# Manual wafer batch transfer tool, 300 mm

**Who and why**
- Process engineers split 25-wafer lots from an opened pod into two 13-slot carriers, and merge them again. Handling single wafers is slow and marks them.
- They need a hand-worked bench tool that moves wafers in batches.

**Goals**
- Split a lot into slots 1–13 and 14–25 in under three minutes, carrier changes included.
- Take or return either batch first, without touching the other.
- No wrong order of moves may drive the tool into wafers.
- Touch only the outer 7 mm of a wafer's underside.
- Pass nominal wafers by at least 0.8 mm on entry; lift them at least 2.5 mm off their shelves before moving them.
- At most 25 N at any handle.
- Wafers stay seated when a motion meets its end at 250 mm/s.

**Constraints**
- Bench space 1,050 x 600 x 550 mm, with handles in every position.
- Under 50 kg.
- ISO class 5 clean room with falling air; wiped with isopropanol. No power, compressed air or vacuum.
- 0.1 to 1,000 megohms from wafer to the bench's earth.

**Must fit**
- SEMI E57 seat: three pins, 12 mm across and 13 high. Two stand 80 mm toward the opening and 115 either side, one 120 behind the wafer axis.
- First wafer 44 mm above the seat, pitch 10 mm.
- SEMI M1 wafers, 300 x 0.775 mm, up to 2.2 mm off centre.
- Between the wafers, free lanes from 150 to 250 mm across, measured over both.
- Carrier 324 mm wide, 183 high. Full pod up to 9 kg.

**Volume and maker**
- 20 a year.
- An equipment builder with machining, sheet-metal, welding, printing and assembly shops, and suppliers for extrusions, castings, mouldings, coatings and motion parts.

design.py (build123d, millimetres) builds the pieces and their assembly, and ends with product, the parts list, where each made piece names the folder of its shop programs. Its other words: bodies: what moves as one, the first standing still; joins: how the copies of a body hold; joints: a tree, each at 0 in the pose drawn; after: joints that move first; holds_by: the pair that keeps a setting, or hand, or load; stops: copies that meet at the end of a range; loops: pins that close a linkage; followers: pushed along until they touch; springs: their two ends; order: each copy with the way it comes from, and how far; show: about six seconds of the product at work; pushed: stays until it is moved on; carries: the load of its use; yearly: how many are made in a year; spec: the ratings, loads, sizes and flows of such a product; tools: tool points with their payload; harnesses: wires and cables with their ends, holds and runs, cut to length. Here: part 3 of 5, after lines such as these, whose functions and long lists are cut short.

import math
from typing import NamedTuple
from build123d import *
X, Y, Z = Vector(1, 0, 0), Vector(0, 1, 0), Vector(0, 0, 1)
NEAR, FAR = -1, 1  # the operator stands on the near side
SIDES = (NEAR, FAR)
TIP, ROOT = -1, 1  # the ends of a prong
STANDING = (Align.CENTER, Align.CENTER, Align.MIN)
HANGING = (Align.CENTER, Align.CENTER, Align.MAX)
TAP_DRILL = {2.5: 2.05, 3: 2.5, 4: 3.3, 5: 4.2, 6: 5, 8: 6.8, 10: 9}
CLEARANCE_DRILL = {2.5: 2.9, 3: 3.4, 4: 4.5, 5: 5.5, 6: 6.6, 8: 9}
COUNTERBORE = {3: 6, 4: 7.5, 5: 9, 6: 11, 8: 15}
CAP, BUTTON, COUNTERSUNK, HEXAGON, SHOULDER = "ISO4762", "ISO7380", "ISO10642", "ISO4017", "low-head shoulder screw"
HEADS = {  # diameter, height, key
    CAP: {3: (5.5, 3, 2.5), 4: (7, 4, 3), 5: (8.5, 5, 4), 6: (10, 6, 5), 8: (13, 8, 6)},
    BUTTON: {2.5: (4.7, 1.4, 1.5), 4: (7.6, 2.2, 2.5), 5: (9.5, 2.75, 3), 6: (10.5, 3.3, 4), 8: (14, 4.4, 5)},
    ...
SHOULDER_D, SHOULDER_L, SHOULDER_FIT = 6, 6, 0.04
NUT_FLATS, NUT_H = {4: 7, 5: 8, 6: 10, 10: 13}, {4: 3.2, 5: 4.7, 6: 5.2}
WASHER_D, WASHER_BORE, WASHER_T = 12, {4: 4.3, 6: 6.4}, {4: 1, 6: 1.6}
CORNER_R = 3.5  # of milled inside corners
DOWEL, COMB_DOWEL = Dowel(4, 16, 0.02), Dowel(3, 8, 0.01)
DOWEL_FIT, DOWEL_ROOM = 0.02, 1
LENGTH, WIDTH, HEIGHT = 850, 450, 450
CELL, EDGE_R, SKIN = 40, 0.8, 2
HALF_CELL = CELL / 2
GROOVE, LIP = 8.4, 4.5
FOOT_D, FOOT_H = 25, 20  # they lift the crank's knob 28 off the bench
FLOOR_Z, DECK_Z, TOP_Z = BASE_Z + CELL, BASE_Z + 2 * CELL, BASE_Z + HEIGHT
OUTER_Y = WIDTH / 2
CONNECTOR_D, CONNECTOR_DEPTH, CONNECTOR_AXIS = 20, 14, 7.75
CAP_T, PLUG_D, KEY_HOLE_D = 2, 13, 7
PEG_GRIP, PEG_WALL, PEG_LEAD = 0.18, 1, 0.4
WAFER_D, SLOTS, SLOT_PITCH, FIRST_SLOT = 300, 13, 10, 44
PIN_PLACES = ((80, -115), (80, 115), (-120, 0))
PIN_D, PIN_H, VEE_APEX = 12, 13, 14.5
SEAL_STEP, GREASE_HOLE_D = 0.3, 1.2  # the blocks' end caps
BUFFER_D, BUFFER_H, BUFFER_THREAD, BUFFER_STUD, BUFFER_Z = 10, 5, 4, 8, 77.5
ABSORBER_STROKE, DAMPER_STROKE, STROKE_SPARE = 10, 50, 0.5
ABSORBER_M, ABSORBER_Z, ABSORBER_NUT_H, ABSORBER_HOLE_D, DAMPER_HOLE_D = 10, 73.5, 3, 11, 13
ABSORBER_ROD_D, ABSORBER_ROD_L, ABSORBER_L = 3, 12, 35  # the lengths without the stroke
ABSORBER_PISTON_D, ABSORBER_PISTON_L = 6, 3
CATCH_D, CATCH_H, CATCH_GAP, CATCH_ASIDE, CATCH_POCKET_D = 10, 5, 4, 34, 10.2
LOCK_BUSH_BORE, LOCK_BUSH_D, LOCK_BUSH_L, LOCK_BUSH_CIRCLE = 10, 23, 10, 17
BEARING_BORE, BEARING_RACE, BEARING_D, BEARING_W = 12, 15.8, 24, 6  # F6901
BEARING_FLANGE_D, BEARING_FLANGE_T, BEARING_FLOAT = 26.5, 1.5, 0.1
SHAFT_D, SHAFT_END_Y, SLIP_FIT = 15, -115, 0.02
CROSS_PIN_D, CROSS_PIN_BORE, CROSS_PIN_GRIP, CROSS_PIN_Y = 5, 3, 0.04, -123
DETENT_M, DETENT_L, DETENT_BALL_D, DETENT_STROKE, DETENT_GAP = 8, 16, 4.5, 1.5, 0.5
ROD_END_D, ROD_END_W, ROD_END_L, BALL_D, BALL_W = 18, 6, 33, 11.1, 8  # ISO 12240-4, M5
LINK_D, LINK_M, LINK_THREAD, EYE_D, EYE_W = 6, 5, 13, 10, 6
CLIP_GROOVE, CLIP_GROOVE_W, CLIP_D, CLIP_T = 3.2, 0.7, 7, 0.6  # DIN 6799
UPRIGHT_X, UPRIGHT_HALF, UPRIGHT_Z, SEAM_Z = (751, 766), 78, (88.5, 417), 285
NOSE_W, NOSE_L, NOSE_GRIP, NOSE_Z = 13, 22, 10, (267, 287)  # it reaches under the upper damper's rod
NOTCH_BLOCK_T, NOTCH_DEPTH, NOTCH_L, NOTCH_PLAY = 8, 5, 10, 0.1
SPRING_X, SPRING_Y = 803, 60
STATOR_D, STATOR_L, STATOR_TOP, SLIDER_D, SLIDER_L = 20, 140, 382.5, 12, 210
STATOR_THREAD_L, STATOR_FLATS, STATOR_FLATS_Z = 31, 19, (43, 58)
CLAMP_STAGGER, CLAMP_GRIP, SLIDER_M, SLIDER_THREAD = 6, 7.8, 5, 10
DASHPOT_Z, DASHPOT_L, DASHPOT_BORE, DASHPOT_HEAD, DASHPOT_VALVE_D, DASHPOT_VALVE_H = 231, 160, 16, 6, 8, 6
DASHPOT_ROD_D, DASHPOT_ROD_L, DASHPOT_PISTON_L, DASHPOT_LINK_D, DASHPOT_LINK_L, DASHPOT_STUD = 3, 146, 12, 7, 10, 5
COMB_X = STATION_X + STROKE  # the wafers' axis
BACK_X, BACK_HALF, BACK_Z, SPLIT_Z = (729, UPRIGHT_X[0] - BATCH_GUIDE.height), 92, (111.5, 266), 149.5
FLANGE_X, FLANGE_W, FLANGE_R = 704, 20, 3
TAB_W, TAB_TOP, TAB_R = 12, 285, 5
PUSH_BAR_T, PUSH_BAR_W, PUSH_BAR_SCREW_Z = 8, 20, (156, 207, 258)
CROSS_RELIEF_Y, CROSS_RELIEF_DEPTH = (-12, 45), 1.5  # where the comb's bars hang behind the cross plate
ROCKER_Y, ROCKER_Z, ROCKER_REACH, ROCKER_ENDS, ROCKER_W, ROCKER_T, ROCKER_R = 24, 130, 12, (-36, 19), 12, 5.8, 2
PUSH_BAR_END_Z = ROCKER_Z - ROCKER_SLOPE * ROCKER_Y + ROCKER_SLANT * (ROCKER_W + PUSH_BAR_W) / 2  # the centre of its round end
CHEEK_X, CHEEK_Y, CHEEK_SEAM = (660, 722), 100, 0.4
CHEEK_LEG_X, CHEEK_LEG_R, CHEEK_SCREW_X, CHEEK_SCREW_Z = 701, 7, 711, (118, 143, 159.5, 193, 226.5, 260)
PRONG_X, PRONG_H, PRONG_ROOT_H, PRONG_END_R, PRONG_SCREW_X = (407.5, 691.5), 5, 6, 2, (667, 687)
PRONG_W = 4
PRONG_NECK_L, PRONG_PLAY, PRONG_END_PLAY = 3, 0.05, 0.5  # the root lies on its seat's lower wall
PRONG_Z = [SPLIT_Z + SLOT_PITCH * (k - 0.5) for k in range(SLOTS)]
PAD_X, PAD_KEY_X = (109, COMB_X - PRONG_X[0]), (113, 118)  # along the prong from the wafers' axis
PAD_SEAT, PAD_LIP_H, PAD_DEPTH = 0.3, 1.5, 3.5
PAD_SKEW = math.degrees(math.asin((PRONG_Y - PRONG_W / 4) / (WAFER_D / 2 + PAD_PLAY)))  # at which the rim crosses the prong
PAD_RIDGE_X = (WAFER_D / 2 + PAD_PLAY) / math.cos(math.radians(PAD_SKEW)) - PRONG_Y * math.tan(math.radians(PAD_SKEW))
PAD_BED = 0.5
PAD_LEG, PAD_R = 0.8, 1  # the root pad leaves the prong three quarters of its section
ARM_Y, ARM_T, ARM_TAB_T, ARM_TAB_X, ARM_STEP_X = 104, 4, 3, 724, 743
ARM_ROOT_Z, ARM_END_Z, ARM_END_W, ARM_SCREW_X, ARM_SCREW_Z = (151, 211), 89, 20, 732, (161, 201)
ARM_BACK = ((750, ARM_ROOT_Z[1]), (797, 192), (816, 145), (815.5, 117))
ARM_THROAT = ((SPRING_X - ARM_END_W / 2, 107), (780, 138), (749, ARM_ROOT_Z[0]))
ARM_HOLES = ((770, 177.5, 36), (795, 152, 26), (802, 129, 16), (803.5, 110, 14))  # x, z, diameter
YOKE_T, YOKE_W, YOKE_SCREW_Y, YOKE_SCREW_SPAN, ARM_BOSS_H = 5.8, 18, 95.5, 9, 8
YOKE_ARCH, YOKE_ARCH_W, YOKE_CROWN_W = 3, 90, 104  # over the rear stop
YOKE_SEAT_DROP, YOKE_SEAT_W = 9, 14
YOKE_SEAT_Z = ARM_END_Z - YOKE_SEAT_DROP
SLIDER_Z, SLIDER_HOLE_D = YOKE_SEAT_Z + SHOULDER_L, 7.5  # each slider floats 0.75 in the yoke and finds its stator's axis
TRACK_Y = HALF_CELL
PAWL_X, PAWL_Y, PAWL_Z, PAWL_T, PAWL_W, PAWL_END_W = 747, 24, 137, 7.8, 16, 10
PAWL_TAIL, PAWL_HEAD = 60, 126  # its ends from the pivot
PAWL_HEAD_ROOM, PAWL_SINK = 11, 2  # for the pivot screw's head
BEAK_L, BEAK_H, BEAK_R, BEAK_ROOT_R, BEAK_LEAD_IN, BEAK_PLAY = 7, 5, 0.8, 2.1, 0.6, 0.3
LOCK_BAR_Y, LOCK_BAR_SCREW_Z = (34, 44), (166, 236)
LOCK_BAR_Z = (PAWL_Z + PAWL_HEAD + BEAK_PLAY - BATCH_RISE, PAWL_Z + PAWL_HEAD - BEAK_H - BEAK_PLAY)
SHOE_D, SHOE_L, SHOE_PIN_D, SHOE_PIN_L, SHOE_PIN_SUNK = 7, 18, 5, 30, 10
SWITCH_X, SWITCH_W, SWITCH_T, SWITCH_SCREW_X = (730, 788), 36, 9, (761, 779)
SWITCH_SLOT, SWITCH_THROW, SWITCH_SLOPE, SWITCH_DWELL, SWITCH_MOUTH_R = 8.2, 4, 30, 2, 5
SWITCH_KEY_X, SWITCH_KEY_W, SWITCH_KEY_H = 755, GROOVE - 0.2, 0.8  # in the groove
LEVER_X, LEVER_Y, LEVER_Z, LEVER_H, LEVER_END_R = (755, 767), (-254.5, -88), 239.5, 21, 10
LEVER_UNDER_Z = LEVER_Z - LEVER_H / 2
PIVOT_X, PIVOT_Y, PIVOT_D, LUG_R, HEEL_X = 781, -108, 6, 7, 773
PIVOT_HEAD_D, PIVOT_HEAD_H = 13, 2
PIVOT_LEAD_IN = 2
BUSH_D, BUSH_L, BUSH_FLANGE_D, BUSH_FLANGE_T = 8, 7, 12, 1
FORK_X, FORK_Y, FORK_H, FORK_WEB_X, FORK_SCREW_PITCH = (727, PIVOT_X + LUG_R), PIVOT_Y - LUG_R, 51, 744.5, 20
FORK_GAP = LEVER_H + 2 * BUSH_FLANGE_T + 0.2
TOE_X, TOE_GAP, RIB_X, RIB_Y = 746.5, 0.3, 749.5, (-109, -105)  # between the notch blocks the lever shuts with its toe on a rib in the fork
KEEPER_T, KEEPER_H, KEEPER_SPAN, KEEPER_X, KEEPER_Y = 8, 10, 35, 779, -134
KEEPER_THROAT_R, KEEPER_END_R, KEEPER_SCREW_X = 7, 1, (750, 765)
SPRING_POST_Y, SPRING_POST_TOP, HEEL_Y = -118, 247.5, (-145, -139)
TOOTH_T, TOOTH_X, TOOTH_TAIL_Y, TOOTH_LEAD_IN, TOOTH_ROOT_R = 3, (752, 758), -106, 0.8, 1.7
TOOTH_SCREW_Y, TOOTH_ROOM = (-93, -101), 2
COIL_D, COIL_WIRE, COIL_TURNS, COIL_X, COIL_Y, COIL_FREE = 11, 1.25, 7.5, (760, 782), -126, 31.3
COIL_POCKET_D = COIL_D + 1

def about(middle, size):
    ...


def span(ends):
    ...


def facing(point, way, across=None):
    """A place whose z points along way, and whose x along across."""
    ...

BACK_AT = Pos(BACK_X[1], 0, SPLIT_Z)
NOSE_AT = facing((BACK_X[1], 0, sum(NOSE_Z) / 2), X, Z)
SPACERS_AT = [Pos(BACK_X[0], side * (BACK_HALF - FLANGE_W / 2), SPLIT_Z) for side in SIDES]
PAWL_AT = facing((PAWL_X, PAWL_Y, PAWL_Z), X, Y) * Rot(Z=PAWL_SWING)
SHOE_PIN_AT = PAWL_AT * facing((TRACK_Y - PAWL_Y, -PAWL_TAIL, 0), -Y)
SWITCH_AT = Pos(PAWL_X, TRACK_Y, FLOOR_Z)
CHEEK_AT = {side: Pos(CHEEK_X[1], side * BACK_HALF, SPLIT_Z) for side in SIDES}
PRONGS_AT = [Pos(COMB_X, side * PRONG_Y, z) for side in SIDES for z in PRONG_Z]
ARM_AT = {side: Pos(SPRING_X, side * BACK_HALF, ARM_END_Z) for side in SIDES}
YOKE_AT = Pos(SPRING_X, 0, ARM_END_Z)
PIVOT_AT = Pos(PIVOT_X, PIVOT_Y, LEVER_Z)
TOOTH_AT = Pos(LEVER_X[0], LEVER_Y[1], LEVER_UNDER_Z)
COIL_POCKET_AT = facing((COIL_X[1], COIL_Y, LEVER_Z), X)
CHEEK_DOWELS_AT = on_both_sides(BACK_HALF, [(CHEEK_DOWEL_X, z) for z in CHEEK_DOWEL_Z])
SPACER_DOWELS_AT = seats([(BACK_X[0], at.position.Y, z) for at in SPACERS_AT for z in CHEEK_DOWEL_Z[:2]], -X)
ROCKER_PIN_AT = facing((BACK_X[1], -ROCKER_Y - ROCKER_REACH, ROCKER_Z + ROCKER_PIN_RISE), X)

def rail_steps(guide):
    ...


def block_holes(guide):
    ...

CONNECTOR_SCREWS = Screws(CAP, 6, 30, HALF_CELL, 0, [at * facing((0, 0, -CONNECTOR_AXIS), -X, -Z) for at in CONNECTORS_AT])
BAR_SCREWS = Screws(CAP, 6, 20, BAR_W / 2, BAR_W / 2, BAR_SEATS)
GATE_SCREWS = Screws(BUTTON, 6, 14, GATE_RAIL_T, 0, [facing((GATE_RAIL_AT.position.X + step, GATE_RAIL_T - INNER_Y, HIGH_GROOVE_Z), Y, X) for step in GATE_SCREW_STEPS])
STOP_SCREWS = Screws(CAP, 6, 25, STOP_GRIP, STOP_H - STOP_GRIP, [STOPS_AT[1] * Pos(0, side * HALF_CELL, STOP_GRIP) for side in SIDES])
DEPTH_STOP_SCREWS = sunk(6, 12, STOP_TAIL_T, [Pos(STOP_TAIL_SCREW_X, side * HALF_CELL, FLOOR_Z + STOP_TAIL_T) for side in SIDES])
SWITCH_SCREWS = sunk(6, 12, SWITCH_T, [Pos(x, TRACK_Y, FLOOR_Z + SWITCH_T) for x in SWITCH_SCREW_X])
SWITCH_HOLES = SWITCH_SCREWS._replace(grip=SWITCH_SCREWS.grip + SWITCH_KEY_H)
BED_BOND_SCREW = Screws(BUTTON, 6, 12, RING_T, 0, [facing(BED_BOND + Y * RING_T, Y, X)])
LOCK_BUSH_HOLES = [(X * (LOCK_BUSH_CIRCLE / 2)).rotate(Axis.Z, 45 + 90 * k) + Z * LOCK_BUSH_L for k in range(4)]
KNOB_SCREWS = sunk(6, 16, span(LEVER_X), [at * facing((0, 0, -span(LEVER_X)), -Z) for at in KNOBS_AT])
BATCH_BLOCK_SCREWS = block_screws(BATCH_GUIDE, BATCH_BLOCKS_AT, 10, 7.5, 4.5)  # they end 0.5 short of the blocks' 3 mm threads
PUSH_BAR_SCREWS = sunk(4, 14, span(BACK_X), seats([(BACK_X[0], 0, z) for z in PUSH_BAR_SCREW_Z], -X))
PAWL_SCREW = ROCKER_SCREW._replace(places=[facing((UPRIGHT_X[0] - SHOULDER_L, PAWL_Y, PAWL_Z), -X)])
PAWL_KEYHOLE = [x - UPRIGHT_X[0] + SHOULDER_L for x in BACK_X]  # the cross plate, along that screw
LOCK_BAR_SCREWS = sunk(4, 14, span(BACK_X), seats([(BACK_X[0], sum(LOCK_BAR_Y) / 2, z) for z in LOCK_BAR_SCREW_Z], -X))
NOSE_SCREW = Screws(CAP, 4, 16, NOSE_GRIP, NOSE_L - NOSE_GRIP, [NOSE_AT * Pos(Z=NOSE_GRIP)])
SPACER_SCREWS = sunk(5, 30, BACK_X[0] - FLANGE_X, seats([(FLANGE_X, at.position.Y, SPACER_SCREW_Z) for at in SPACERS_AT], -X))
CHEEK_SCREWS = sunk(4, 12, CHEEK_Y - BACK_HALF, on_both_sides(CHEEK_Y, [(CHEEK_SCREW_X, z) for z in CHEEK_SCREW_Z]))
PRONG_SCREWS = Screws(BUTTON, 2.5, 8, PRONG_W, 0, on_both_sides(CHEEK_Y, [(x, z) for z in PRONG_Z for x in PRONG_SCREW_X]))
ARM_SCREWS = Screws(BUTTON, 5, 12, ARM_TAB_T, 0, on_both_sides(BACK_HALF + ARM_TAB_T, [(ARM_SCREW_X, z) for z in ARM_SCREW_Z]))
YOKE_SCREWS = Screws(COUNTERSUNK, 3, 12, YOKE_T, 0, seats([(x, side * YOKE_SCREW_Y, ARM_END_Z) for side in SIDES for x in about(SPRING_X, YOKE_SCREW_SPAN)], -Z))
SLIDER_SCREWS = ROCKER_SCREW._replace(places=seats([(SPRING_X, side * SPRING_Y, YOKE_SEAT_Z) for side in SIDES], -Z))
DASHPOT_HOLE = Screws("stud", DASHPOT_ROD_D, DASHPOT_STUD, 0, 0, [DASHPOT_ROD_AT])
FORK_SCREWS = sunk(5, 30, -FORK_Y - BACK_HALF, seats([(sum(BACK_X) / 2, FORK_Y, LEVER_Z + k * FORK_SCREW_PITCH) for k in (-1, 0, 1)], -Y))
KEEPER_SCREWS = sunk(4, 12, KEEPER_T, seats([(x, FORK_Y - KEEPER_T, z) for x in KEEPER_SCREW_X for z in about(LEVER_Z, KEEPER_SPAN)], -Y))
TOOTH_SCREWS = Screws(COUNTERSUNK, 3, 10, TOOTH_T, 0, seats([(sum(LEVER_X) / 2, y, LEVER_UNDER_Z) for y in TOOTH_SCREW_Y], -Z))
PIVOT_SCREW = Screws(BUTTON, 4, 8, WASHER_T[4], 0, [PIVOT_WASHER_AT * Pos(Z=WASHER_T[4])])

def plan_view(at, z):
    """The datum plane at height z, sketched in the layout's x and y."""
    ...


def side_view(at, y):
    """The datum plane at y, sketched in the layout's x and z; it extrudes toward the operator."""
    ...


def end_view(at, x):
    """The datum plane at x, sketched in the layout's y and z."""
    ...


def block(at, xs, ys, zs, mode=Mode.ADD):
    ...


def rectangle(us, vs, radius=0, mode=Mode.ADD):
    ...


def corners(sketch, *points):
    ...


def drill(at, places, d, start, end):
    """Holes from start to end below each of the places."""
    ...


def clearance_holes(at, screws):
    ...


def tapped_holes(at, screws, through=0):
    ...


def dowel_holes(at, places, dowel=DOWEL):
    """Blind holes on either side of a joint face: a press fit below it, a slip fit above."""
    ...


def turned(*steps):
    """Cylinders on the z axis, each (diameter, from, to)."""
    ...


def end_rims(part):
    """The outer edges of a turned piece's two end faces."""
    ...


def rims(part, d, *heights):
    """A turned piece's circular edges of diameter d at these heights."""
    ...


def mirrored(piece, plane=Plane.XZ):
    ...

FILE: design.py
# Comb


def make_comb_back():
    at = BACK_AT
    with BuildPart() as back:
        with BuildSketch(plan_view(at, SPLIT_Z)):
            rectangle((FLANGE_X, BACK_X[1]), about(0, 2 * BACK_HALF))
            rectangle((CHEEK_X[0], BACK_X[0]), about(0, 2 * (BACK_HALF - FLANGE_W)), FLANGE_R, Mode.SUBTRACT)
        extrude(amount=BACK_Z[1] - SPLIT_Z)
        block(at, BACK_X, about(0, TAB_W), (BACK_Z[1], TAB_TOP))
        fillet(back.edges().filter_by(Axis.X).filter_by_position(Axis.Y, -TAB_W, TAB_W), TAB_R)
        dowel_holes(at, CHEEK_DOWELS_AT, COMB_DOWEL)
        for screws in (BATCH_BLOCK_SCREWS, PUSH_BAR_SCREWS, LOCK_BAR_SCREWS):
            clearance_holes(at, screws)
        for screws in (CHEEK_SCREWS, ARM_SCREWS, FORK_SCREWS, NOSE_SCREW):
            tapped_holes(at, screws)
    return back.part


def make_cross_plate():
    """It carries the thirteenth pair of prongs, under the comb of twelve."""
    at = BACK_AT
    with BuildPart() as plate:
        block(at, BACK_X, about(0, 2 * BACK_HALF), (BACK_Z[0], SPLIT_Z))
        block(at, about(BACK_X[1], 2 * CROSS_RELIEF_DEPTH), CROSS_RELIEF_Y, BACK_Z, Mode.SUBTRACT)
        drill(at, PAWL_SCREW.places, PAWL_HEAD_ROOM, *PAWL_KEYHOLE)
        clearance_holes(at, BATCH_BLOCK_SCREWS)
        dowel_holes(at, SPACER_DOWELS_AT, COMB_DOWEL)
        dowel_holes(at, [ROCKER_PIN_AT])
        tapped_holes(at, SPACER_SCREWS, through=span(BACK_X))
    return plate.part


def make_cheek_spacer():
    at = SPACERS_AT[0]
    with BuildPart() as spacer:
        block(at, (FLANGE_X, BACK_X[0]), about(at.position.Y, FLANGE_W), (BACK_Z[0], SPLIT_Z))
        clearance_holes(at, SPACER_SCREWS)
        dowel_holes(at, SPACER_DOWELS_AT, COMB_DOWEL)
        drill(at, CHEEK_DOWELS_AT, COMB_DOWEL.d - DOWEL_FIT, 0, FLANGE_W)
        tapped_holes(at, CHEEK_SCREWS, through=FLANGE_W)
    return spacer.part


def make_push_bar():
    with BuildPart() as bar:
        with BuildSketch(end_view(BACK_AT, BACK_X[1])):
            rectangle(about(0, PUSH_BAR_W), (PUSH_BAR_END_Z, BACK_Z[1]))
            with Locations((0, PUSH_BAR_END_Z)):
                Circle(PUSH_BAR_W / 2)
        extrude(amount=PUSH_BAR_T)
        tapped_holes(BACK_AT, PUSH_BAR_SCREWS, through=PUSH_BAR_T)
    return bar.part


def make_rocker():
    """The push bar bears on its long arm; the cross plate's pin lies on its short one."""
    with BuildPart() as rocker:
        with BuildSketch():
            rectangle(ROCKER_ENDS, about(0, ROCKER_W), ROCKER_R)
        extrude(amount=ROCKER_T / 2, both=True)
        Hole(SHOULDER_D / 2)
    return rocker.part


def make_stop_nose():
    with BuildPart() as nose:
        with BuildSketch():
            SlotOverall(span(NOSE_Z), NOSE_W)
        extrude(amount=NOSE_L)
        clearance_holes(NOSE_AT, NOSE_SCREW)
    return nose.part


def prong_seats_and_holes(levels):
    at = CHEEK_AT[NEAR]
    with BuildSketch(side_view(at, PRONG_W - CHEEK_Y)) as slots:
        for z in levels:
            rectangle((COMB_X, PRONG_X[1] + PRONG_END_PLAY), about(z, PRONG_ROOT_H), PRONG_END_R)
    extrude(slots.sketch, PRONG_W, mode=Mode.SUBTRACT)
    clearance_holes(at, CHEEK_SCREWS)
    dowel_holes(at, CHEEK_DOWELS_AT, COMB_DOWEL)
    tapped_holes(at, PRONG_SCREWS, through=CHEEK_Y - BACK_HALF - PRONG_W)


def make_near_cheek():
    with BuildPart() as cheek:
        block(CHEEK_AT[NEAR], CHEEK_X, (-CHEEK_Y, -BACK_HALF), (SPLIT_Z + CHEEK_SEAM / 2, PRONG_Z[-1] + SLOT_PITCH / 2))
        prong_seats_and_holes(PRONG_Z[1:])
    return cheek.part


def make_far_cheek():
    return mirrored(make_near_cheek())


def make_near_lower_cheek():
    under = SPLIT_Z - SLOT_PITCH
    with BuildPart() as cheek:
        with BuildSketch(side_view(CHEEK_AT[NEAR], -BACK_HALF)) as outline:
            rectangle(CHEEK_X, (under, SPLIT_Z - CHEEK_SEAM / 2))
            rectangle((CHEEK_LEG_X, CHEEK_X[1]), (BACK_Z[0], under))
            fillet(corners(outline, (CHEEK_LEG_X, under)), CHEEK_LEG_R)
        extrude(amount=CHEEK_Y - BACK_HALF)
        prong_seats_and_holes(PRONG_Z[:1])
    return cheek.part


def make_far_lower_cheek():
    return mirrored(make_near_lower_cheek())


def pad_section(end):
    """A pad from the side: its body lies in a shallow bed on the prong, its key goes deeper. At the tip the bed runs out."""
    top, bed = PRONG_H / 2, PRONG_H / 2 - PAD_BED
    body, key = ([end * x for x in xs] for xs in (PAD_X, PAD_KEY_X))
    with BuildSketch(Plane.XZ.offset(PRONG_W / 2)) as section:
        rectangle(body, (bed, top + PAD_SEAT + PAD_LIP_H))
        rectangle(key, (top - PAD_DEPTH, top))
        bed_ends = body if end == ROOT else body[:1]
        fillet(corners(section, *[(x, bed) for x in bed_ends + key], *[(x, top - PAD_DEPTH) for x in key]), PAD_R)
    return section.sketch


def pad_blank(end):
    """At the root, where the prong bends most, the key is only a thin leg in its side."""
    with BuildPart() as blank:
        extrude(pad_section(end), PRONG_W, dir=Y)
        if end == ROOT:
            block(Pos(), PAD_X, (PAD_LEG - PRONG_W / 2, PRONG_W), (-PRONG_H, PRONG_H / 2 - PAD_BED), Mode.SUBTRACT)
    return blank.part


def make_prong():
    """It stands on edge; its origin lies abreast of the wafer's centre."""
    at = PRONGS_AT[0]
    with BuildPart() as prong:
        with BuildSketch(Plane.XZ) as outline:
            tip, neck, end = (x - COMB_X for x in (PRONG_X[0], CHEEK_X[0], PRONG_X[1]))
            root = PRONG_ROOT_H / 2
            half = [(tip, PRONG_H / 2), (neck - PRONG_NECK_L, PRONG_H / 2), (neck, root), (end, root)]
            Polygon(*[(x, -z) for x, z in half], *[(x, min(z, root - PRONG_PLAY)) for x, z in half[::-1]], align=None)
            fillet(outline.vertices().group_by(Axis.X)[-1] + corners(outline, (tip, -PRONG_H / 2)), PRONG_END_R)
        extrude(amount=PRONG_W / 2, both=True)
        block(Pos(), (tip, PAD_KEY_X[1]), about(0, PRONG_W), about(PRONG_H / 2, 2 * PAD_BED), Mode.SUBTRACT)
        add([pad_blank(TIP), pad_blank(ROOT)], mode=Mode.SUBTRACT)
        clearance_holes(at, PRONG_SCREWS)
    return prong.part


def pad(end):
    """The seat ends at two ramps that meet in a ridge: on either side of the comb, the inner one faces the wafer's rim squarely."""
    seat, reach = PRONG_H / 2 + PAD_SEAT, span(PAD_X)
    with BuildPart() as piece:
        add(pad_blank(end))
        for side in SIDES:
            outward = (X * end).rotate(Axis.Z, side * PAD_SKEW)
            with BuildSketch(Plane(origin=(end * PAD_RIDGE_X, 0, seat), x_dir=outward, z_dir=outward.cross(Z))):
                Polygon((-reach, 0), (0, 0), (reach, reach), (-reach, reach), align=None)
            extrude(amount=reach, both=True, mode=Mode.SUBTRACT)
    return piece.part


def make_tip_pad():
    return pad(TIP)


def make_root_pad():
    return pad(ROOT)

def make_near_balance_arm():
    """It reaches from the comb round the upright, down to the foot of the spring's slider."""
    at, (front, rear) = ARM_AT[NEAR], about(SPRING_X, ARM_END_W)
    with BuildPart() as arm:
        with BuildSketch(side_view(at, ARM_T - ARM_Y)):
            with BuildLine():
                Polyline(ARM_THROAT[-1], (ARM_STEP_X, ARM_ROOT_Z[0]), (ARM_STEP_X, ARM_ROOT_Z[1]), ARM_BACK[0])
                ThreePointArc(*ARM_BACK[:3])
                ThreePointArc(*ARM_BACK[2:], (rear, ARM_END_Z))
                Polyline((rear, ARM_END_Z), (front, ARM_END_Z), ARM_THROAT[0])
                ThreePointArc(*ARM_THROAT)
            make_face()
            for x, z, d in ARM_HOLES:
                with Locations((x, z)):
                    Circle(d / 2, mode=Mode.SUBTRACT)
        extrude(amount=ARM_T, dir=-Y)
        block(at, (ARM_STEP_X, ARM_STEP_X + ARM_T), (-ARM_Y, -BACK_HALF), ARM_ROOT_Z)
        block(at, (ARM_TAB_X, ARM_STEP_X), (-BACK_HALF - ARM_TAB_T, -BACK_HALF), ARM_ROOT_Z)
        block(at, about(SPRING_X, YOKE_W), (ARM_T - ARM_Y, -BACK_HALF), (ARM_END_Z + YOKE_T, ARM_END_Z + YOKE_T + ARM_BOSS_H))
        clearance_holes(at, ARM_SCREWS)
        tapped_holes(at, YOKE_SCREWS, through=ARM_BOSS_H)
    return arm.part


def make_far_balance_arm():
    return mirrored(make_near_balance_arm())


def make_slider_yoke():
    """It ties the feet of the two arms, so that the springs' pull does not twist them."""
    at, under, top = YOKE_AT, ARM_END_Z, ARM_END_Z + YOKE_T
    with BuildPart() as yoke:
        with BuildSketch(end_view(at, SPRING_X)):
            rectangle(about(0, 2 * (ARM_Y - ARM_T)), (under, top))
            rectangle(about(0, YOKE_CROWN_W), (top, top + YOKE_ARCH))
            rectangle(about(0, YOKE_ARCH_W), (under, under + YOKE_ARCH), mode=Mode.SUBTRACT)
        extrude(amount=YOKE_W / 2, both=True)
        for side in SIDES:  # the sliders' seats are narrower than the bar, to clear the lower end bar
            block(at, about(SPRING_X, YOKE_SEAT_W), about(side * SPRING_Y, 2 * SPRING_Y - YOKE_ARCH_W), (YOKE_SEAT_Z, under))
            block(at, about(SPRING_X, YOKE_W), about(side * SPRING_Y, 2 * SPRING_Y - YOKE_CROWN_W), (YOKE_SEAT_Z + YOKE_T, top), Mode.SUBTRACT)
        clearance_holes(at, YOKE_SCREWS)
        drill(at, SLIDER_SCREWS.places, SLIDER_HOLE_D, 0, YOKE_T)
        tapped_holes(at, DASHPOT_HOLE, through=YOKE_T)
    return yoke.part


# Batch interlock


def make_interlock_pawl():
    """The beak stands nearly over the pivot, so that the comb's pull does not lever it out; its top slopes, to swing in under the bar."""
    edge, (left, right) = PAWL_W / 2, about(TRACK_Y - PAWL_Y, PAWL_END_W)
    throat, beak = (edge, PAWL_HEAD - BEAK_H), [(edge + BEAK_L, PAWL_HEAD - BEAK_H), (edge + BEAK_L, PAWL_HEAD - BEAK_LEAD_IN)]
    crown = [(LOCK_BAR_Y[0] - PAWL_Y, PAWL_HEAD), (edge - PAWL_END_W, PAWL_HEAD)]
    with BuildPart() as pawl:
        with BuildSketch() as outline:
            Polygon((left, -PAWL_TAIL), (right, -PAWL_TAIL), (edge, 0), throat, *beak, *crown, (-edge, 0), align=None)
            fillet(corners(outline, throat), BEAK_ROOT_R)
            fillet(corners(outline, *beak), BEAK_R)
        extrude(amount=PAWL_T / 2, both=True)
        Hole(SHOULDER_D / 2)
        drill(PAWL_AT, [PAWL_AT], PAWL_HEAD_ROOM, PAWL_T / 2 - PAWL_SINK, PAWL_T)
        drill(PAWL_AT, [SHOE_PIN_AT], SHOE_PIN_D + SLIP_FIT, 0, SHOE_PIN_SUNK + DOWEL_ROOM)
    return pawl.part


def make_interlock_bar():
    with BuildPart() as bar:
        block(BACK_AT, (BACK_X[1], BACK_X[1] + PUSH_BAR_T), LOCK_BAR_Y, LOCK_BAR_Z)
        tapped_holes(BACK_AT, LOCK_BAR_SCREWS, through=PUSH_BAR_T)
    return bar.part


def make_interlock_cam():
    """Its slot takes the shoe over from the groove, leads it aside and lets it dwell there; a key keeps it in line with the groove."""
    at, aside, top = SWITCH_AT, TRACK_Y + SWITCH_THROW, PAWL_X - SWITCH_DWELL
    foot = top - SWITCH_THROW / math.tan(math.radians(SWITCH_SLOPE))
    track = [Vector(SWITCH_X[0], TRACK_Y), Vector(foot, TRACK_Y), Vector(top, aside), Vector(PAWL_X + SWITCH_DWELL, aside)]
    with BuildPart() as cam:
        with BuildSketch(plan_view(at, FLOOR_Z)) as outline:
            rectangle(SWITCH_X, about(TRACK_Y, SWITCH_W))
            for start, end in zip(track, track[1:]):
                SlotCenterPoint((start + end) / 2, end, SWITCH_SLOT, mode=Mode.SUBTRACT)
            fillet(corners(outline, *[(SWITCH_X[0], y) for y in about(TRACK_Y, SWITCH_SLOT)]), SWITCH_MOUTH_R)
        extrude(amount=SWITCH_T)
        block(at, (SWITCH_KEY_X, SWITCH_X[1]), about(TRACK_Y, SWITCH_KEY_W), (FLOOR_Z - SWITCH_KEY_H, FLOOR_Z))
        clearance_holes(at, SWITCH_HOLES)
    return cam.part


# Latch


def make_lever_fork():
    at = PIVOT_AT
    with BuildPart() as fork:
        with BuildSketch(side_view(at, -BACK_HALF)):
            rectangle(FORK_X, about(LEVER_Z, FORK_H))
            rectangle((RIB_X, LENGTH), about(LEVER_Z, FORK_GAP), CORNER_R, Mode.SUBTRACT)
        extrude(amount=-FORK_Y - BACK_HALF)
        for rib, face in zip(RIB_Y, (FORK_Y, -BACK_HALF)):
            with BuildSketch(side_view(at, rib)):
                rectangle((FORK_WEB_X, LENGTH), about(LEVER_Z, FORK_GAP), CORNER_R)
            extrude(amount=rib - face, mode=Mode.SUBTRACT)
        Hole(PIVOT_D / 2)
        clearance_holes(at, FORK_SCREWS)
        tapped_holes(at, KEEPER_SCREWS)
    return fork.part


def coil_pocket():
    drill(PIVOT_AT, [COIL_POCKET_AT], COIL_POCKET_D, 0, span(COIL_X))


def keeper_strap(z):
    """A strap on one lug of the fork; the pressed lever swings in between the horns of the two."""
    throat = (KEEPER_X, FORK_Y - KEEPER_T)
    with BuildSketch(plan_view(PIVOT_AT, z)) as outline:
        rectangle((FORK_WEB_X, FORK_X[1]), (throat[1], FORK_Y))
        rectangle((KEEPER_X, FORK_X[1]), (KEEPER_Y, FORK_Y))
        fillet(corners(outline, throat), KEEPER_THROAT_R)
        fillet(outline.vertices().group_by(Axis.Y)[0], KEEPER_END_R)
    extrude(outline.sketch, KEEPER_H / 2, both=True)


def make_lever_keeper():
    """The lower strap: a post on its horn seats the lever's spring and ends its swing."""
    z = LEVER_Z - KEEPER_SPAN / 2
    with BuildPart() as keeper:
        keeper_strap(z)
        with BuildSketch(plan_view(PIVOT_AT, z)):
            rectangle((KEEPER_X, FORK_X[1]), (KEEPER_Y, SPRING_POST_Y), KEEPER_END_R)
        extrude(amount=SPRING_POST_TOP - z)
        clearance_holes(PIVOT_AT, KEEPER_SCREWS)
        coil_pocket()
    return keeper.part


def make_upper_keeper():
    with BuildPart() as keeper:
        keeper_strap(LEVER_Z + KEEPER_SPAN / 2)
        clearance_holes(PIVOT_AT, KEEPER_SCREWS)
    return keeper.part


def make_lever():
    at, (front, back), (outer, inner) = PIVOT_AT, LEVER_X, LEVER_Y
    heel_root, heel, throat, lug_root = (back, HEEL_Y[0]), (HEEL_X, HEEL_Y[1]), (HEEL_X, FORK_Y), (back, PIVOT_Y + LUG_R)
    toe = (FORK_Y, RIB_Y[0] - TOE_GAP)
    with BuildPart() as lever:
        with BuildSketch(plan_view(at, LEVER_Z)) as outline:
            with BuildLine():
                Polyline((PIVOT_X, PIVOT_Y + LUG_R), lug_root, (back, inner), (front, inner), (front, outer), (back, outer), heel_root, heel, throat, (PIVOT_X, FORK_Y))
                CenterArc((PIVOT_X, PIVOT_Y), LUG_R, -90, 180)
            make_face()
            rectangle((TOE_X, back), toe)
            fillet(corners(outline, heel_root, throat, lug_root, *[(front, y) for y in toe]), CORNER_R)
        extrude(amount=LEVER_H / 2, both=True)
        fillet(lever.edges().filter_by(Axis.X).group_by(Axis.Y)[0], LEVER_END_R)
        with BuildSketch(plan_view(at, LEVER_UNDER_Z)):  # the tooth's seat
            rectangle((FORK_WEB_X, back + TOOTH_ROOM), (TOOTH_TAIL_Y - TOOTH_ROOM, 0), CORNER_R)
        extrude(amount=TOOTH_T, mode=Mode.SUBTRACT)
        Hole(BUSH_D / 2)
        coil_pocket()
        clearance_holes(at, KNOB_SCREWS)
        tapped_holes(at, TOOTH_SCREWS)
    return lever.part


def make_latch_tooth():
    (front, back), shoulder = LEVER_X, LEVER_Y[1]
    tip = NOTCH_DEPTH - NOTCH_BLOCK_T - UPRIGHT_HALF
    with BuildPart() as tooth:
        with BuildSketch(plan_view(TOOTH_AT, LEVER_UNDER_Z)) as outline:
            Polygon((front, TOOTH_TAIL_Y), (back, TOOTH_TAIL_Y), (back, shoulder), (TOOTH_X[1], shoulder), (TOOTH_X[1], tip), (TOOTH_X[0], tip), (TOOTH_X[0], shoulder), align=None)
            fillet(corners(outline, (TOOTH_X[1], shoulder)), TOOTH_ROOT_R)
        extrude(amount=TOOTH_T)
        chamfer(tooth.edges().filter_by(Axis.X).group_by(Axis.Y)[-1], TOOTH_LEAD_IN)
        clearance_holes(TOOTH_AT, TOOTH_SCREWS)
    return tooth.part


def make_pivot_pin():
    with BuildPart() as pin:
        turned((PIVOT_D - 0.03, *about(0, FORK_H)), (PIVOT_HEAD_D, FORK_H / 2, FORK_H / 2 + PIVOT_HEAD_H))
        chamfer(pin.edges().group_by(Axis.Z)[-1], 1)
        chamfer(pin.edges().group_by(Axis.Z)[0], 0.25, PIVOT_LEAD_IN, reference=pin.faces().sort_by(Axis.Z)[0])
        tapped_holes(PIVOT_AT, PIVOT_SCREW)
    return pin.part


def make_lever_spring():
    return ring(COIL_D - 2 * COIL_WIRE, COIL_D, span(COIL_X))


# Bought parts


def ring(bore, d, height):
    with BuildPart() as part:
        Cylinder(d / 2, height, align=STANDING)
        Hole(bore / 2)
    return part.part


def make_screw(standard, d, length):
    head_d, head_h, key = HEADS[standard][d]
    top = 0 if standard == COUNTERSUNK else head_h
    with BuildPart() as screw:
        if standard in (CAP, SHOULDER):
            Cylinder(head_d / 2, head_h, align=STANDING)
            chamfer(screw.edges().group_by(Axis.Z)[-1], head_h / 10)
        elif standard == BUTTON:
            with BuildSketch(Plane.XZ):
                with BuildLine():
                    crown, rim = (0.62 * key, head_h), (head_d / 2, 0.15 * head_h)
                    Polyline(crown, (0, head_h), (0, 0), (head_d / 2, 0), rim)
                    RadiusArc(crown, rim, 0.6 * head_d)
                make_face()
            revolve(axis=Axis.Z)
        else:
            Cone(d / 2, head_d / 2, head_h, align=HANGING)
        Cylinder(d / 2, length, align=HANGING)
        if standard == SHOULDER:
            Cylinder((SHOULDER_D - SHOULDER_FIT) / 2, SHOULDER_L, align=HANGING)
        with BuildSketch(Plane.XY.offset(top)):
            RegularPolygon(key / 2, 6, major_radius=False)
        extrude(amount=-0.55 * head_h, mode=Mode.SUBTRACT)
    return screw.part


def make_hexagon_bolt(d, length):
    _, head_h, flats = HEADS[HEXAGON][d]
    with BuildPart() as bolt:
        with BuildSketch():
            RegularPolygon(flats / 2, 6, major_radius=False)
        extrude(amount=head_h)
        Cylinder(d / 2, length, align=HANGING)
    return bolt.part


def make_nut(d, height):
    with BuildPart() as nut:
        with BuildSketch():
            RegularPolygon(NUT_FLATS[d] / 2, 6, major_radius=False)
            Circle(d / 2, mode=Mode.SUBTRACT)
        extrude(amount=height)
    return nut.part


def make_washer(d):
    return ring(WASHER_BORE[d], WASHER_D, WASHER_T[d])


def make_knurled_nut():
    with BuildPart() as nut:
        turned((10, 0, 6.5), (20, 6.5, 11.5))
        Hole(5 / 2)
    return nut.part


def make_slot_nut():
    """Its origin lies on the profile's face, x along the groove."""
    half = [(3.8, -1), (3.8, -LIP), (6.75, -LIP), (6.75, -8), (4.5, -10.5)]
    with BuildPart() as nut:
        with BuildSketch(Plane.YZ.offset(-5)):
            Polygon(*[(-y, z) for y, z in half], *half[::-1], align=None)
        extrude(amount=16)
        Hole(6 / 2)
    return nut.part


def make_round_connector():
    with BuildPart() as connector:
        turned((CONNECTOR_D, -CONNECTOR_DEPTH, -0.5))
        with Locations((-CONNECTOR_D / 2, 0, 0)):
            Box(CONNECTOR_D, COUNTERBORE[6], CONNECTOR_DEPTH, align=HANGING, mode=Mode.SUBTRACT)
        with Locations(facing((0, 0, -CONNECTOR_AXIS), X)):
            Hole(CLEARANCE_DRILL[6] / 2)
    return connector.part


def make_peg(bore, length):
    """The hollow peg of a plastic cap, which gives as it is pressed into its bore."""
    with BuildPart() as peg:
        turned((bore + PEG_GRIP, -length, 0))
        chamfer(rims(peg.part, bore + PEG_GRIP, -length), PEG_LEAD)
        Hole(bore / 2 - PEG_WALL)
    return peg.part


def make_end_cap(rows):
    peg = make_peg(TAP_DRILL[8], 3.5)
    with BuildPart() as cap:
        with BuildSketch():
            RectangleRounded(CELL, rows * CELL, EDGE_R)
        extrude(amount=CAP_T)
        with GridLocations(CELL, CELL, 1, rows):
            add(peg)
    return cap.part


def make_hole_plug():
    peg = make_peg(KEY_HOLE_D, 5)
    with BuildPart() as plug:
        with BuildSketch(Plane.XZ):
            with BuildLine():
                Polyline((0, 1.8), (0, 0), (PLUG_D / 2, 0), (PLUG_D / 2, 0.4))
                TangentArc((0, 1.8), (PLUG_D / 2, 0.4), tangent=(1, 0))
            make_face()
        revolve(axis=Axis.Z)
        add(peg)
    return plug.part


def make_cover_strip(length):
    """A channel whose barbs catch under the groove's lips; x along the groove."""
    edge = GROOVE / 2
    half = [(edge, -1), (edge, -LIP), (edge + 0.4, -LIP), (edge - 0.3, -6.5), (edge - 0.9, -6.5), (edge - 0.9, -2)]
    with BuildPart() as strip:
        with BuildSketch(Plane.YZ):
            Polygon(*[(-y, z) for y, z in half], *half[::-1], align=None)
        extrude(amount=length, dir=X)
    return strip.part


def make_foot():
    with BuildPart() as foot:
        Cone(0.42 * FOOT_D, FOOT_D / 2, FOOT_H, align=HANGING)
    return foot.part


def make_buffer():
    with BuildPart() as buffer:
        turned((BUFFER_THREAD, -BUFFER_STUD, 0), (BUFFER_D, 0, BUFFER_H))
    return buffer.part


def make_shock_absorber(stroke):
    """Its origin lies on the stop's face, under its lock nut."""
    length, floor = ABSORBER_L + stroke, BUFFER_H - STROKE_SPARE - ABSORBER_ROD_L - stroke
    with BuildPart() as body:
        turned((ABSORBER_M, ABSORBER_NUT_H - length, ABSORBER_NUT_H))
        with Locations((0, 0, floor)):
            Cylinder(ABSORBER_PISTON_D / 2 + SLIP_FIT, ABSORBER_PISTON_L + stroke, align=STANDING, mode=Mode.SUBTRACT)
            Cylinder(ABSORBER_ROD_D / 2 + SLIP_FIT, length, align=STANDING, mode=Mode.SUBTRACT)
    return body.part


def make_absorber_rod(stroke):
    length = ABSORBER_ROD_L + stroke
    with BuildPart() as rod:
        turned((ABSORBER_ROD_D, -length, 0), (ABSORBER_PISTON_D, -length, ABSORBER_PISTON_L - length))
    return rod.part


def make_dashpot_case():
    with BuildPart() as case:
        turned((STATOR_D, 0, DASHPOT_L), (DASHPOT_VALVE_D, DASHPOT_L, DASHPOT_L + DASHPOT_VALVE_H))
        chamfer(rims(case, STATOR_D, 0, DASHPOT_L), 0.5)
        Cylinder(DASHPOT_BORE / 2 + SLIP_FIT, DASHPOT_L - DASHPOT_HEAD, align=STANDING, mode=Mode.SUBTRACT)
    return case.part


def make_dashpot_piston():
    with BuildPart() as piston:  # its rod has a ball joint at the stud's end
        turned((DASHPOT_ROD_D, -DASHPOT_STUD, DASHPOT_ROD_L), (DASHPOT_LINK_D, 0, DASHPOT_LINK_L), (DASHPOT_BORE, DASHPOT_ROD_L, DASHPOT_ROD_L + DASHPOT_PISTON_L))
    return piston.part


def make_detent_body():
    r = DETENT_BALL_D / 2
    with BuildPart() as body:
        turned((DETENT_M, -DETENT_L, 0))
        with Locations((0, 0, DETENT_STROKE - r)):  # its mouth is closed over the ball
            Cylinder(r + SLIP_FIT, r + DETENT_STROKE, align=HANGING, mode=Mode.SUBTRACT)
            Sphere(r + SLIP_FIT, mode=Mode.SUBTRACT)
        with Locations((0, 0, -DETENT_L)):  # the screwdriver's slot
            Box(DETENT_M, 1.2, 1.5, align=STANDING, mode=Mode.SUBTRACT)
    return body.part


def make_detent_ball():
    with BuildPart() as ball:
        Sphere(DETENT_BALL_D / 2)
    return ball.part


def make_catch_magnet():
    with BuildPart() as magnet:
        turned((CATCH_D, 0, CATCH_H))
        chamfer(end_rims(magnet), 0.2)
    return magnet.part


def rail_section(guide, play=0):
    with BuildSketch(Plane.YZ) as section:
        rectangle(about(0, guide.width + 2 * play), (0, guide.rail_h + 10 * play))
        with Locations(*[(side * guide.width / 2, guide.rail_h - 2) for side in SIDES]):
            Circle(guide.width / 12 - play, mode=Mode.SUBTRACT)
    return section.sketch


def make_guide_rail(guide):
    with BuildPart() as rail:
        extrude(rail_section(guide), guide.length / 2, both=True)
        with Locations(*[(step, 0, guide.rail_h) for step in rail_steps(guide)]):
            CounterBoreHole(3.5 / 2, COUNTERBORE[3] / 2, guide.sink)
    return rail.part


def make_guide_block(guide):
    """A steel body between two sealed end caps, each with a grease hole over the rail."""
    height = guide.height - guide.block_gap
    with BuildPart() as runner:
        with Locations((0, 0, guide.height - height / 2)):
            Box(guide.body_l, guide.block_w, height)
            Box(guide.block_l, guide.block_w - 2 * SEAL_STEP, height - 2 * SEAL_STEP)
        extrude(rail_section(guide, play=0.02), guide.block_l, both=True, mode=Mode.SUBTRACT)
        with Locations(*block_holes(guide)):
            Hole(3 / 2, guide.thread)
        with Locations(*[facing((end * guide.block_l / 2, 0, (guide.rail_h + guide.height) / 2), X * end) for end in SIDES]):
            Hole(GREASE_HOLE_D / 2, 2 * GREASE_HOLE_D)
    return runner.part


def make_balancer_stator():
    """It is clamped by its plain end; the mounting thread at the other stands free."""
    run_out = about(STATOR_L - STATOR_THREAD_L, 1.5)
    with BuildPart() as stator:
        turned((STATOR_D, 0, run_out[0]), (STATOR_D - 2, *run_out), (STATOR_D, run_out[1], STATOR_L))
        chamfer(end_rims(stator), 1)
        for side in SIDES:
            block(Pos(), about(0, STATOR_D), about(side * STATOR_FLATS, STATOR_FLATS), STATOR_FLATS_Z, Mode.SUBTRACT)
        Hole(SLIDER_D / 2 + 0.05)
    return stator.part


def make_balancer_slider():
    with BuildPart() as slider:
        turned((SLIDER_D, 0, SLIDER_L))
        chamfer(end_rims(slider), 0.5)
        Cylinder(SLIDER_M / 2, SLIDER_THREAD, align=STANDING, mode=Mode.SUBTRACT)
    return slider.part


def make_bearing_outer_ring():
    with BuildPart() as outer:
        turned((BEARING_FLANGE_D, 0, BEARING_FLANGE_T), (BEARING_D, BEARING_FLANGE_T, BEARING_W))
        chamfer(rims(outer, BEARING_D, BEARING_W), 0.3)
        Hole(BEARING_RACE / 2)
    return outer.part


def make_bearing_inner_ring():
    with BuildPart() as inner:
        add(ring(BEARING_BORE, BEARING_RACE, BEARING_W))
        chamfer(rims(inner, BEARING_BORE, 0, BEARING_W), 0.3)
    return inner.part


def make_rod_end():
    with BuildPart() as housing:
        Cylinder(ROD_END_D / 2, ROD_END_W, rotation=(0, 90, 0))
        Cylinder(LINK_M / 2, ROD_END_L, align=STANDING)
        Sphere(BALL_D / 2 + 0.02, rotation=(0, 90, 0), mode=Mode.SUBTRACT)
    return housing.part


def make_rod_end_ball():
    with BuildPart() as ball:
        Sphere(BALL_D / 2)
        Box(ROD_END_D, ROD_END_D, BALL_W, mode=Mode.INTERSECT)
        Hole(5.02 / 2)
    return ball.part


def make_locking_bush():
    with BuildPart() as bush:
        add(ring(LOCK_BUSH_BORE, LOCK_BUSH_D, LOCK_BUSH_L))
        chamfer(rims(bush, LOCK_BUSH_BORE, 0), 0.3)
        with Locations(*LOCK_BUSH_HOLES):
            Hole(3 / 2)
        with Locations(*[(end * LOCK_BUSH_CIRCLE / 2, 0, LOCK_BUSH_L) for end in SIDES]):  # jacking holes
            Hole(TAP_DRILL[3] / 2, 4)
    return bush.part


def make_flanged_bush():
    with BuildPart() as bush:
        turned((BUSH_D + 0.04, -BUSH_L, 0), (BUSH_FLANGE_D, 0, BUSH_FLANGE_T))
        Hole(PIVOT_D / 2 + 0.01)
    return bush.part


def make_e_clip():
    with BuildPart() as clip:
        add(ring(CLIP_GROOVE, CLIP_D, CLIP_T))
        with Locations((CLIP_D / 2, 0, 0)):
            Box(CLIP_D, 0.85 * CLIP_GROOVE, CLIP_T, align=STANDING, mode=Mode.SUBTRACT)
    return clip.part


def make_dowel(length, d):
    with BuildPart() as dowel:
        turned((d, 0, length))
        chamfer(end_rims(dowel), d / 10)
    return dowel.part


def make_spring_pin(length):
    with BuildPart() as pin:
        add(ring(CROSS_PIN_BORE, CROSS_PIN_D + CROSS_PIN_GRIP, length))
        chamfer(end_rims(pin), 0.5)
    return pin.part


# The user's open 13-slot carrier, from the wafers' axis and the pins' feet
CARRIER_R, CARRIER_FRONT, CARRIER_HALF, CARRIER_H, CARRIER_RIB = 151.5, 140, 162, 183, 2.5
CARRIER_BASE_Z, CARRIER_LID_Z, CARRIER_SKIRT_Z, CARRIER_HOLE_D = (15, 19), (170, 173), 1, 35
CARRIER_WALL_L, CARRIER_WALL_Y, SHELF_TIP_Y, SHELF_TAPER = 98, (151.5, 154.5), 138, 7
CARRIER_COLUMN_X, CARRIER_COLUMN_Y, CARRIER_TOOTH_X = (-156, -142), (52, 72), -130
CARRIER_CAP_Z = (169.5, 171.5)  # the columns' caps clear the lifted top wafer
CARRIER_RIB_Z, CARRIER_GRIP_Z, CARRIER_SPINE = (41, 78, 113, 153), 165, 12
CARRIER_JOG, CARRIER_SENSING_PADS = (-139, 62), ((-30, 0), (55, 100), (55, -100))
CARRIER_FENCE_X, CARRIER_FENCE_W, CARRIER_SKIRT_Y, CARRIER_SHOULDER = (-132, -88), 56, 135.5, (68, 128)
VEE_L, VEE_PAST = 44, 8  # the grooves' length, and how far they run past the pins
SHELF_Z = [FIRST_SLOT + SLOT_PITCH * k for k in range(SLOTS)]


def carrier_outline(inset=0, skirt=False):
    """The plates reach out to the side walls; the skirt runs straight on under them."""
    with BuildSketch() as outline:
        Circle(CARRIER_R - inset)
        rectangle((CARRIER_FRONT - inset, WAFER_D), about(0, WAFER_D), mode=Mode.SUBTRACT)
        for side in SIDES:  # the rims step in at the columns
            with Locations((CARRIER_JOG[0], side * CARRIER_JOG[1])):
                Rectangle(14 + 2 * inset, 24 + 2 * inset, rotation=-side * 24, mode=Mode.SUBTRACT)
        if skirt:
            Rectangle(2 * WAFER_D, 2 * (CARRIER_SKIRT_Y - inset), mode=Mode.INTERSECT)
        else:
            half = [(CARRIER_SHOULDER[0] - inset, CARRIER_SHOULDER[1]), (CARRIER_WALL_L / 2 - inset / 2, CARRIER_WALL_Y[0] + CARRIER_RIB - inset)]
            half += [(-x, y) for x, y in half[::-1]]
            Polygon(*half, *[(-x, -y) for x, y in half], align=None)
    return outline.sketch


def carrier_side():
    """The far wall with its shelves and ribs, and the far column with its teeth."""
    at, half_l, ribs_y = Pos(), CARRIER_WALL_L / 2, (CARRIER_WALL_Y[1], CARRIER_HALF)
    whole, tall = about(0, CARRIER_WALL_L), (CARRIER_BASE_Z[0], CARRIER_H)
    with BuildPart() as side:
        block(at, whole, CARRIER_WALL_Y, tall)
        with BuildSketch(side_view(at, CARRIER_HALF)):
            rectangle(whole, tall)
            rectangle(about(0, CARRIER_WALL_L - 2 * CARRIER_RIB), (CARRIER_BASE_Z[1], CARRIER_H - CARRIER_RIB), 2, Mode.SUBTRACT)
            rectangle(whole, about(CARRIER_GRIP_Z, CARRIER_RIB))
            rectangle(about(0, CARRIER_RIB), (CARRIER_GRIP_Z, CARRIER_H))
            rectangle(about(half_l - 12, CARRIER_RIB), (tall[0], CARRIER_GRIP_Z))
            for end in SIDES:
                rectangle(about(end * CARRIER_SPINE, CARRIER_RIB), (tall[0], CARRIER_GRIP_Z))
                for z in CARRIER_RIB_Z:
                    rectangle((end * CARRIER_SPINE, end * half_l), about(z, CARRIER_RIB))
                for z, slope in ((CARRIER_RIB_Z[0] - 7, 45), (CARRIER_RIB_Z[-1] - 3, -45)):
                    with Locations((end * CARRIER_SPINE / 2, z)):
                        Rectangle(1.5 * CARRIER_SPINE, CARRIER_RIB, rotation=end * slope)
        extrude(amount=span(ribs_y))
        with BuildSketch(Plane.XY.offset(CARRIER_BASE_Z[1])):
            rectangle(CARRIER_COLUMN_X, CARRIER_COLUMN_Y, 3)
        extrude(amount=CARRIER_LID_Z[0] - CARRIER_BASE_Z[1])
        with BuildSketch(Plane.XY.offset(CARRIER_CAP_Z[0])):
            rectangle((CARRIER_COLUMN_X[0] - 3, CARRIER_TOOTH_X - 3), about(sum(CARRIER_COLUMN_Y) / 2, span(CARRIER_COLUMN_Y) + 4), 3)
        extrude(amount=span(CARRIER_CAP_Z))
        with BuildSketch(*[Plane.XY.offset(z) for z in SHELF_Z]):
            rectangle((sum(CARRIER_COLUMN_X) / 2, CARRIER_TOOTH_X), about(sum(CARRIER_COLUMN_Y) / 2, 11), 5)
            Polygon((-half_l, CARRIER_WALL_Y[0]), (SHELF_TAPER - half_l, SHELF_TIP_Y), (half_l - SHELF_TAPER, SHELF_TIP_Y), (half_l, CARRIER_WALL_Y[0]), align=None)
        extrude(amount=-CARRIER_RIB)
    return side.part


def make_wafer_carrier():
    with BuildPart() as carrier:
        for (low, high), (rim_low, rim_high) in ((CARRIER_BASE_Z, (CARRIER_SKIRT_Z, CARRIER_BASE_Z[0])), (CARRIER_LID_Z, (CARRIER_LID_Z[1], CARRIER_H))):
            with BuildSketch(Plane.XY.offset(low)):
                add(carrier_outline())
            extrude(amount=high - low)
            with BuildSketch(Plane.XY.offset(rim_low)):
                add(carrier_outline(skirt=rim_low < low))
                add(carrier_outline(CARRIER_RIB, skirt=rim_low < low), mode=Mode.SUBTRACT)
            extrude(amount=rim_high - rim_low)
        block(Pos(), about(CARRIER_FRONT, 10), about(0, 30), (CARRIER_LID_Z[1], CARRIER_H), Mode.SUBTRACT)
        block(Pos(), (CARRIER_COLUMN_X[0] - 2, -WAFER_D / 3), about(0, 2 * CARRIER_COLUMN_Y[1] + 4), CARRIER_BASE_Z)
        block(Pos(), (CARRIER_COLUMN_X[0], CARRIER_COLUMN_X[1] - 4), about(0, 27), (CARRIER_SKIRT_Z, CARRIER_BASE_Z[0]))
        with BuildSketch(Plane.XY.offset(CARRIER_BASE_Z[0])):
            rectangle(CARRIER_FENCE_X, about(0, CARRIER_FENCE_W))
            rectangle(about(sum(CARRIER_FENCE_X) / 2, span(CARRIER_FENCE_X) - 2 * CARRIER_RIB), about(0, CARRIER_FENCE_W - 2 * CARRIER_RIB), mode=Mode.SUBTRACT)
            with Locations(*CARRIER_SENSING_PADS):
                SlotOverall(36, 10, rotation=90)
        extrude(amount=CARRIER_SKIRT_Z + 1 - CARRIER_BASE_Z[0])
        side = carrier_side()
        add([side, mirrored(side)])
        Cylinder(CARRIER_HOLE_D / 2, CARRIER_BASE_Z[1], align=STANDING, mode=Mode.SUBTRACT)
        for x, y in PIN_PLACES:  # SEMI E57: radial 90 degree grooves
            outward = Vector(x, y).normalized()
            across = Plane(origin=Vector(x, y) + outward * VEE_PAST, x_dir=Z.cross(outward), z_dir=outward)
            with BuildSketch(across):
                Polygon((-15, 5), (15, 5), (15, 16), (4, 24), (-4, 24), (-15, 16), align=None)
            extrude(amount=-VEE_L)
            with BuildSketch(across):
                Polygon((-VEE_APEX, 0), (VEE_APEX, 0), (0, VEE_APEX), align=None)
            extrude(amount=-VEE_L, mode=Mode.SUBTRACT)
    return carrier.part


def screwed(screws):
    screw = make_screw(screws.standard, screws.d, screws.length)
    return [place * screw for place in screws.places]


def placed(piece, places):
    return [place * piece for place in places]


def dowelled(joint_places, dowel=DOWEL):
    return placed(make_dowel(dowel.length, dowel.d), [place * Pos(Z=-dowel.length / 2) for place in joint_places])

SLOT_NUTS_AT = [place * Pos(Z=-screws.grip) for screws in (CONNECTOR_SCREWS, BAR_SCREWS, GATE_SCREWS, DEPTH_STOP_SCREWS, STOP_SCREWS, BED_BOND_SCREW, SWITCH_SCREWS) for place in screws.places]
BEAM_CAPS_AT = [facing((HALF_CELL, side * OUTER_Y, FLOOR_Z), Y * side, X) for side in SIDES]
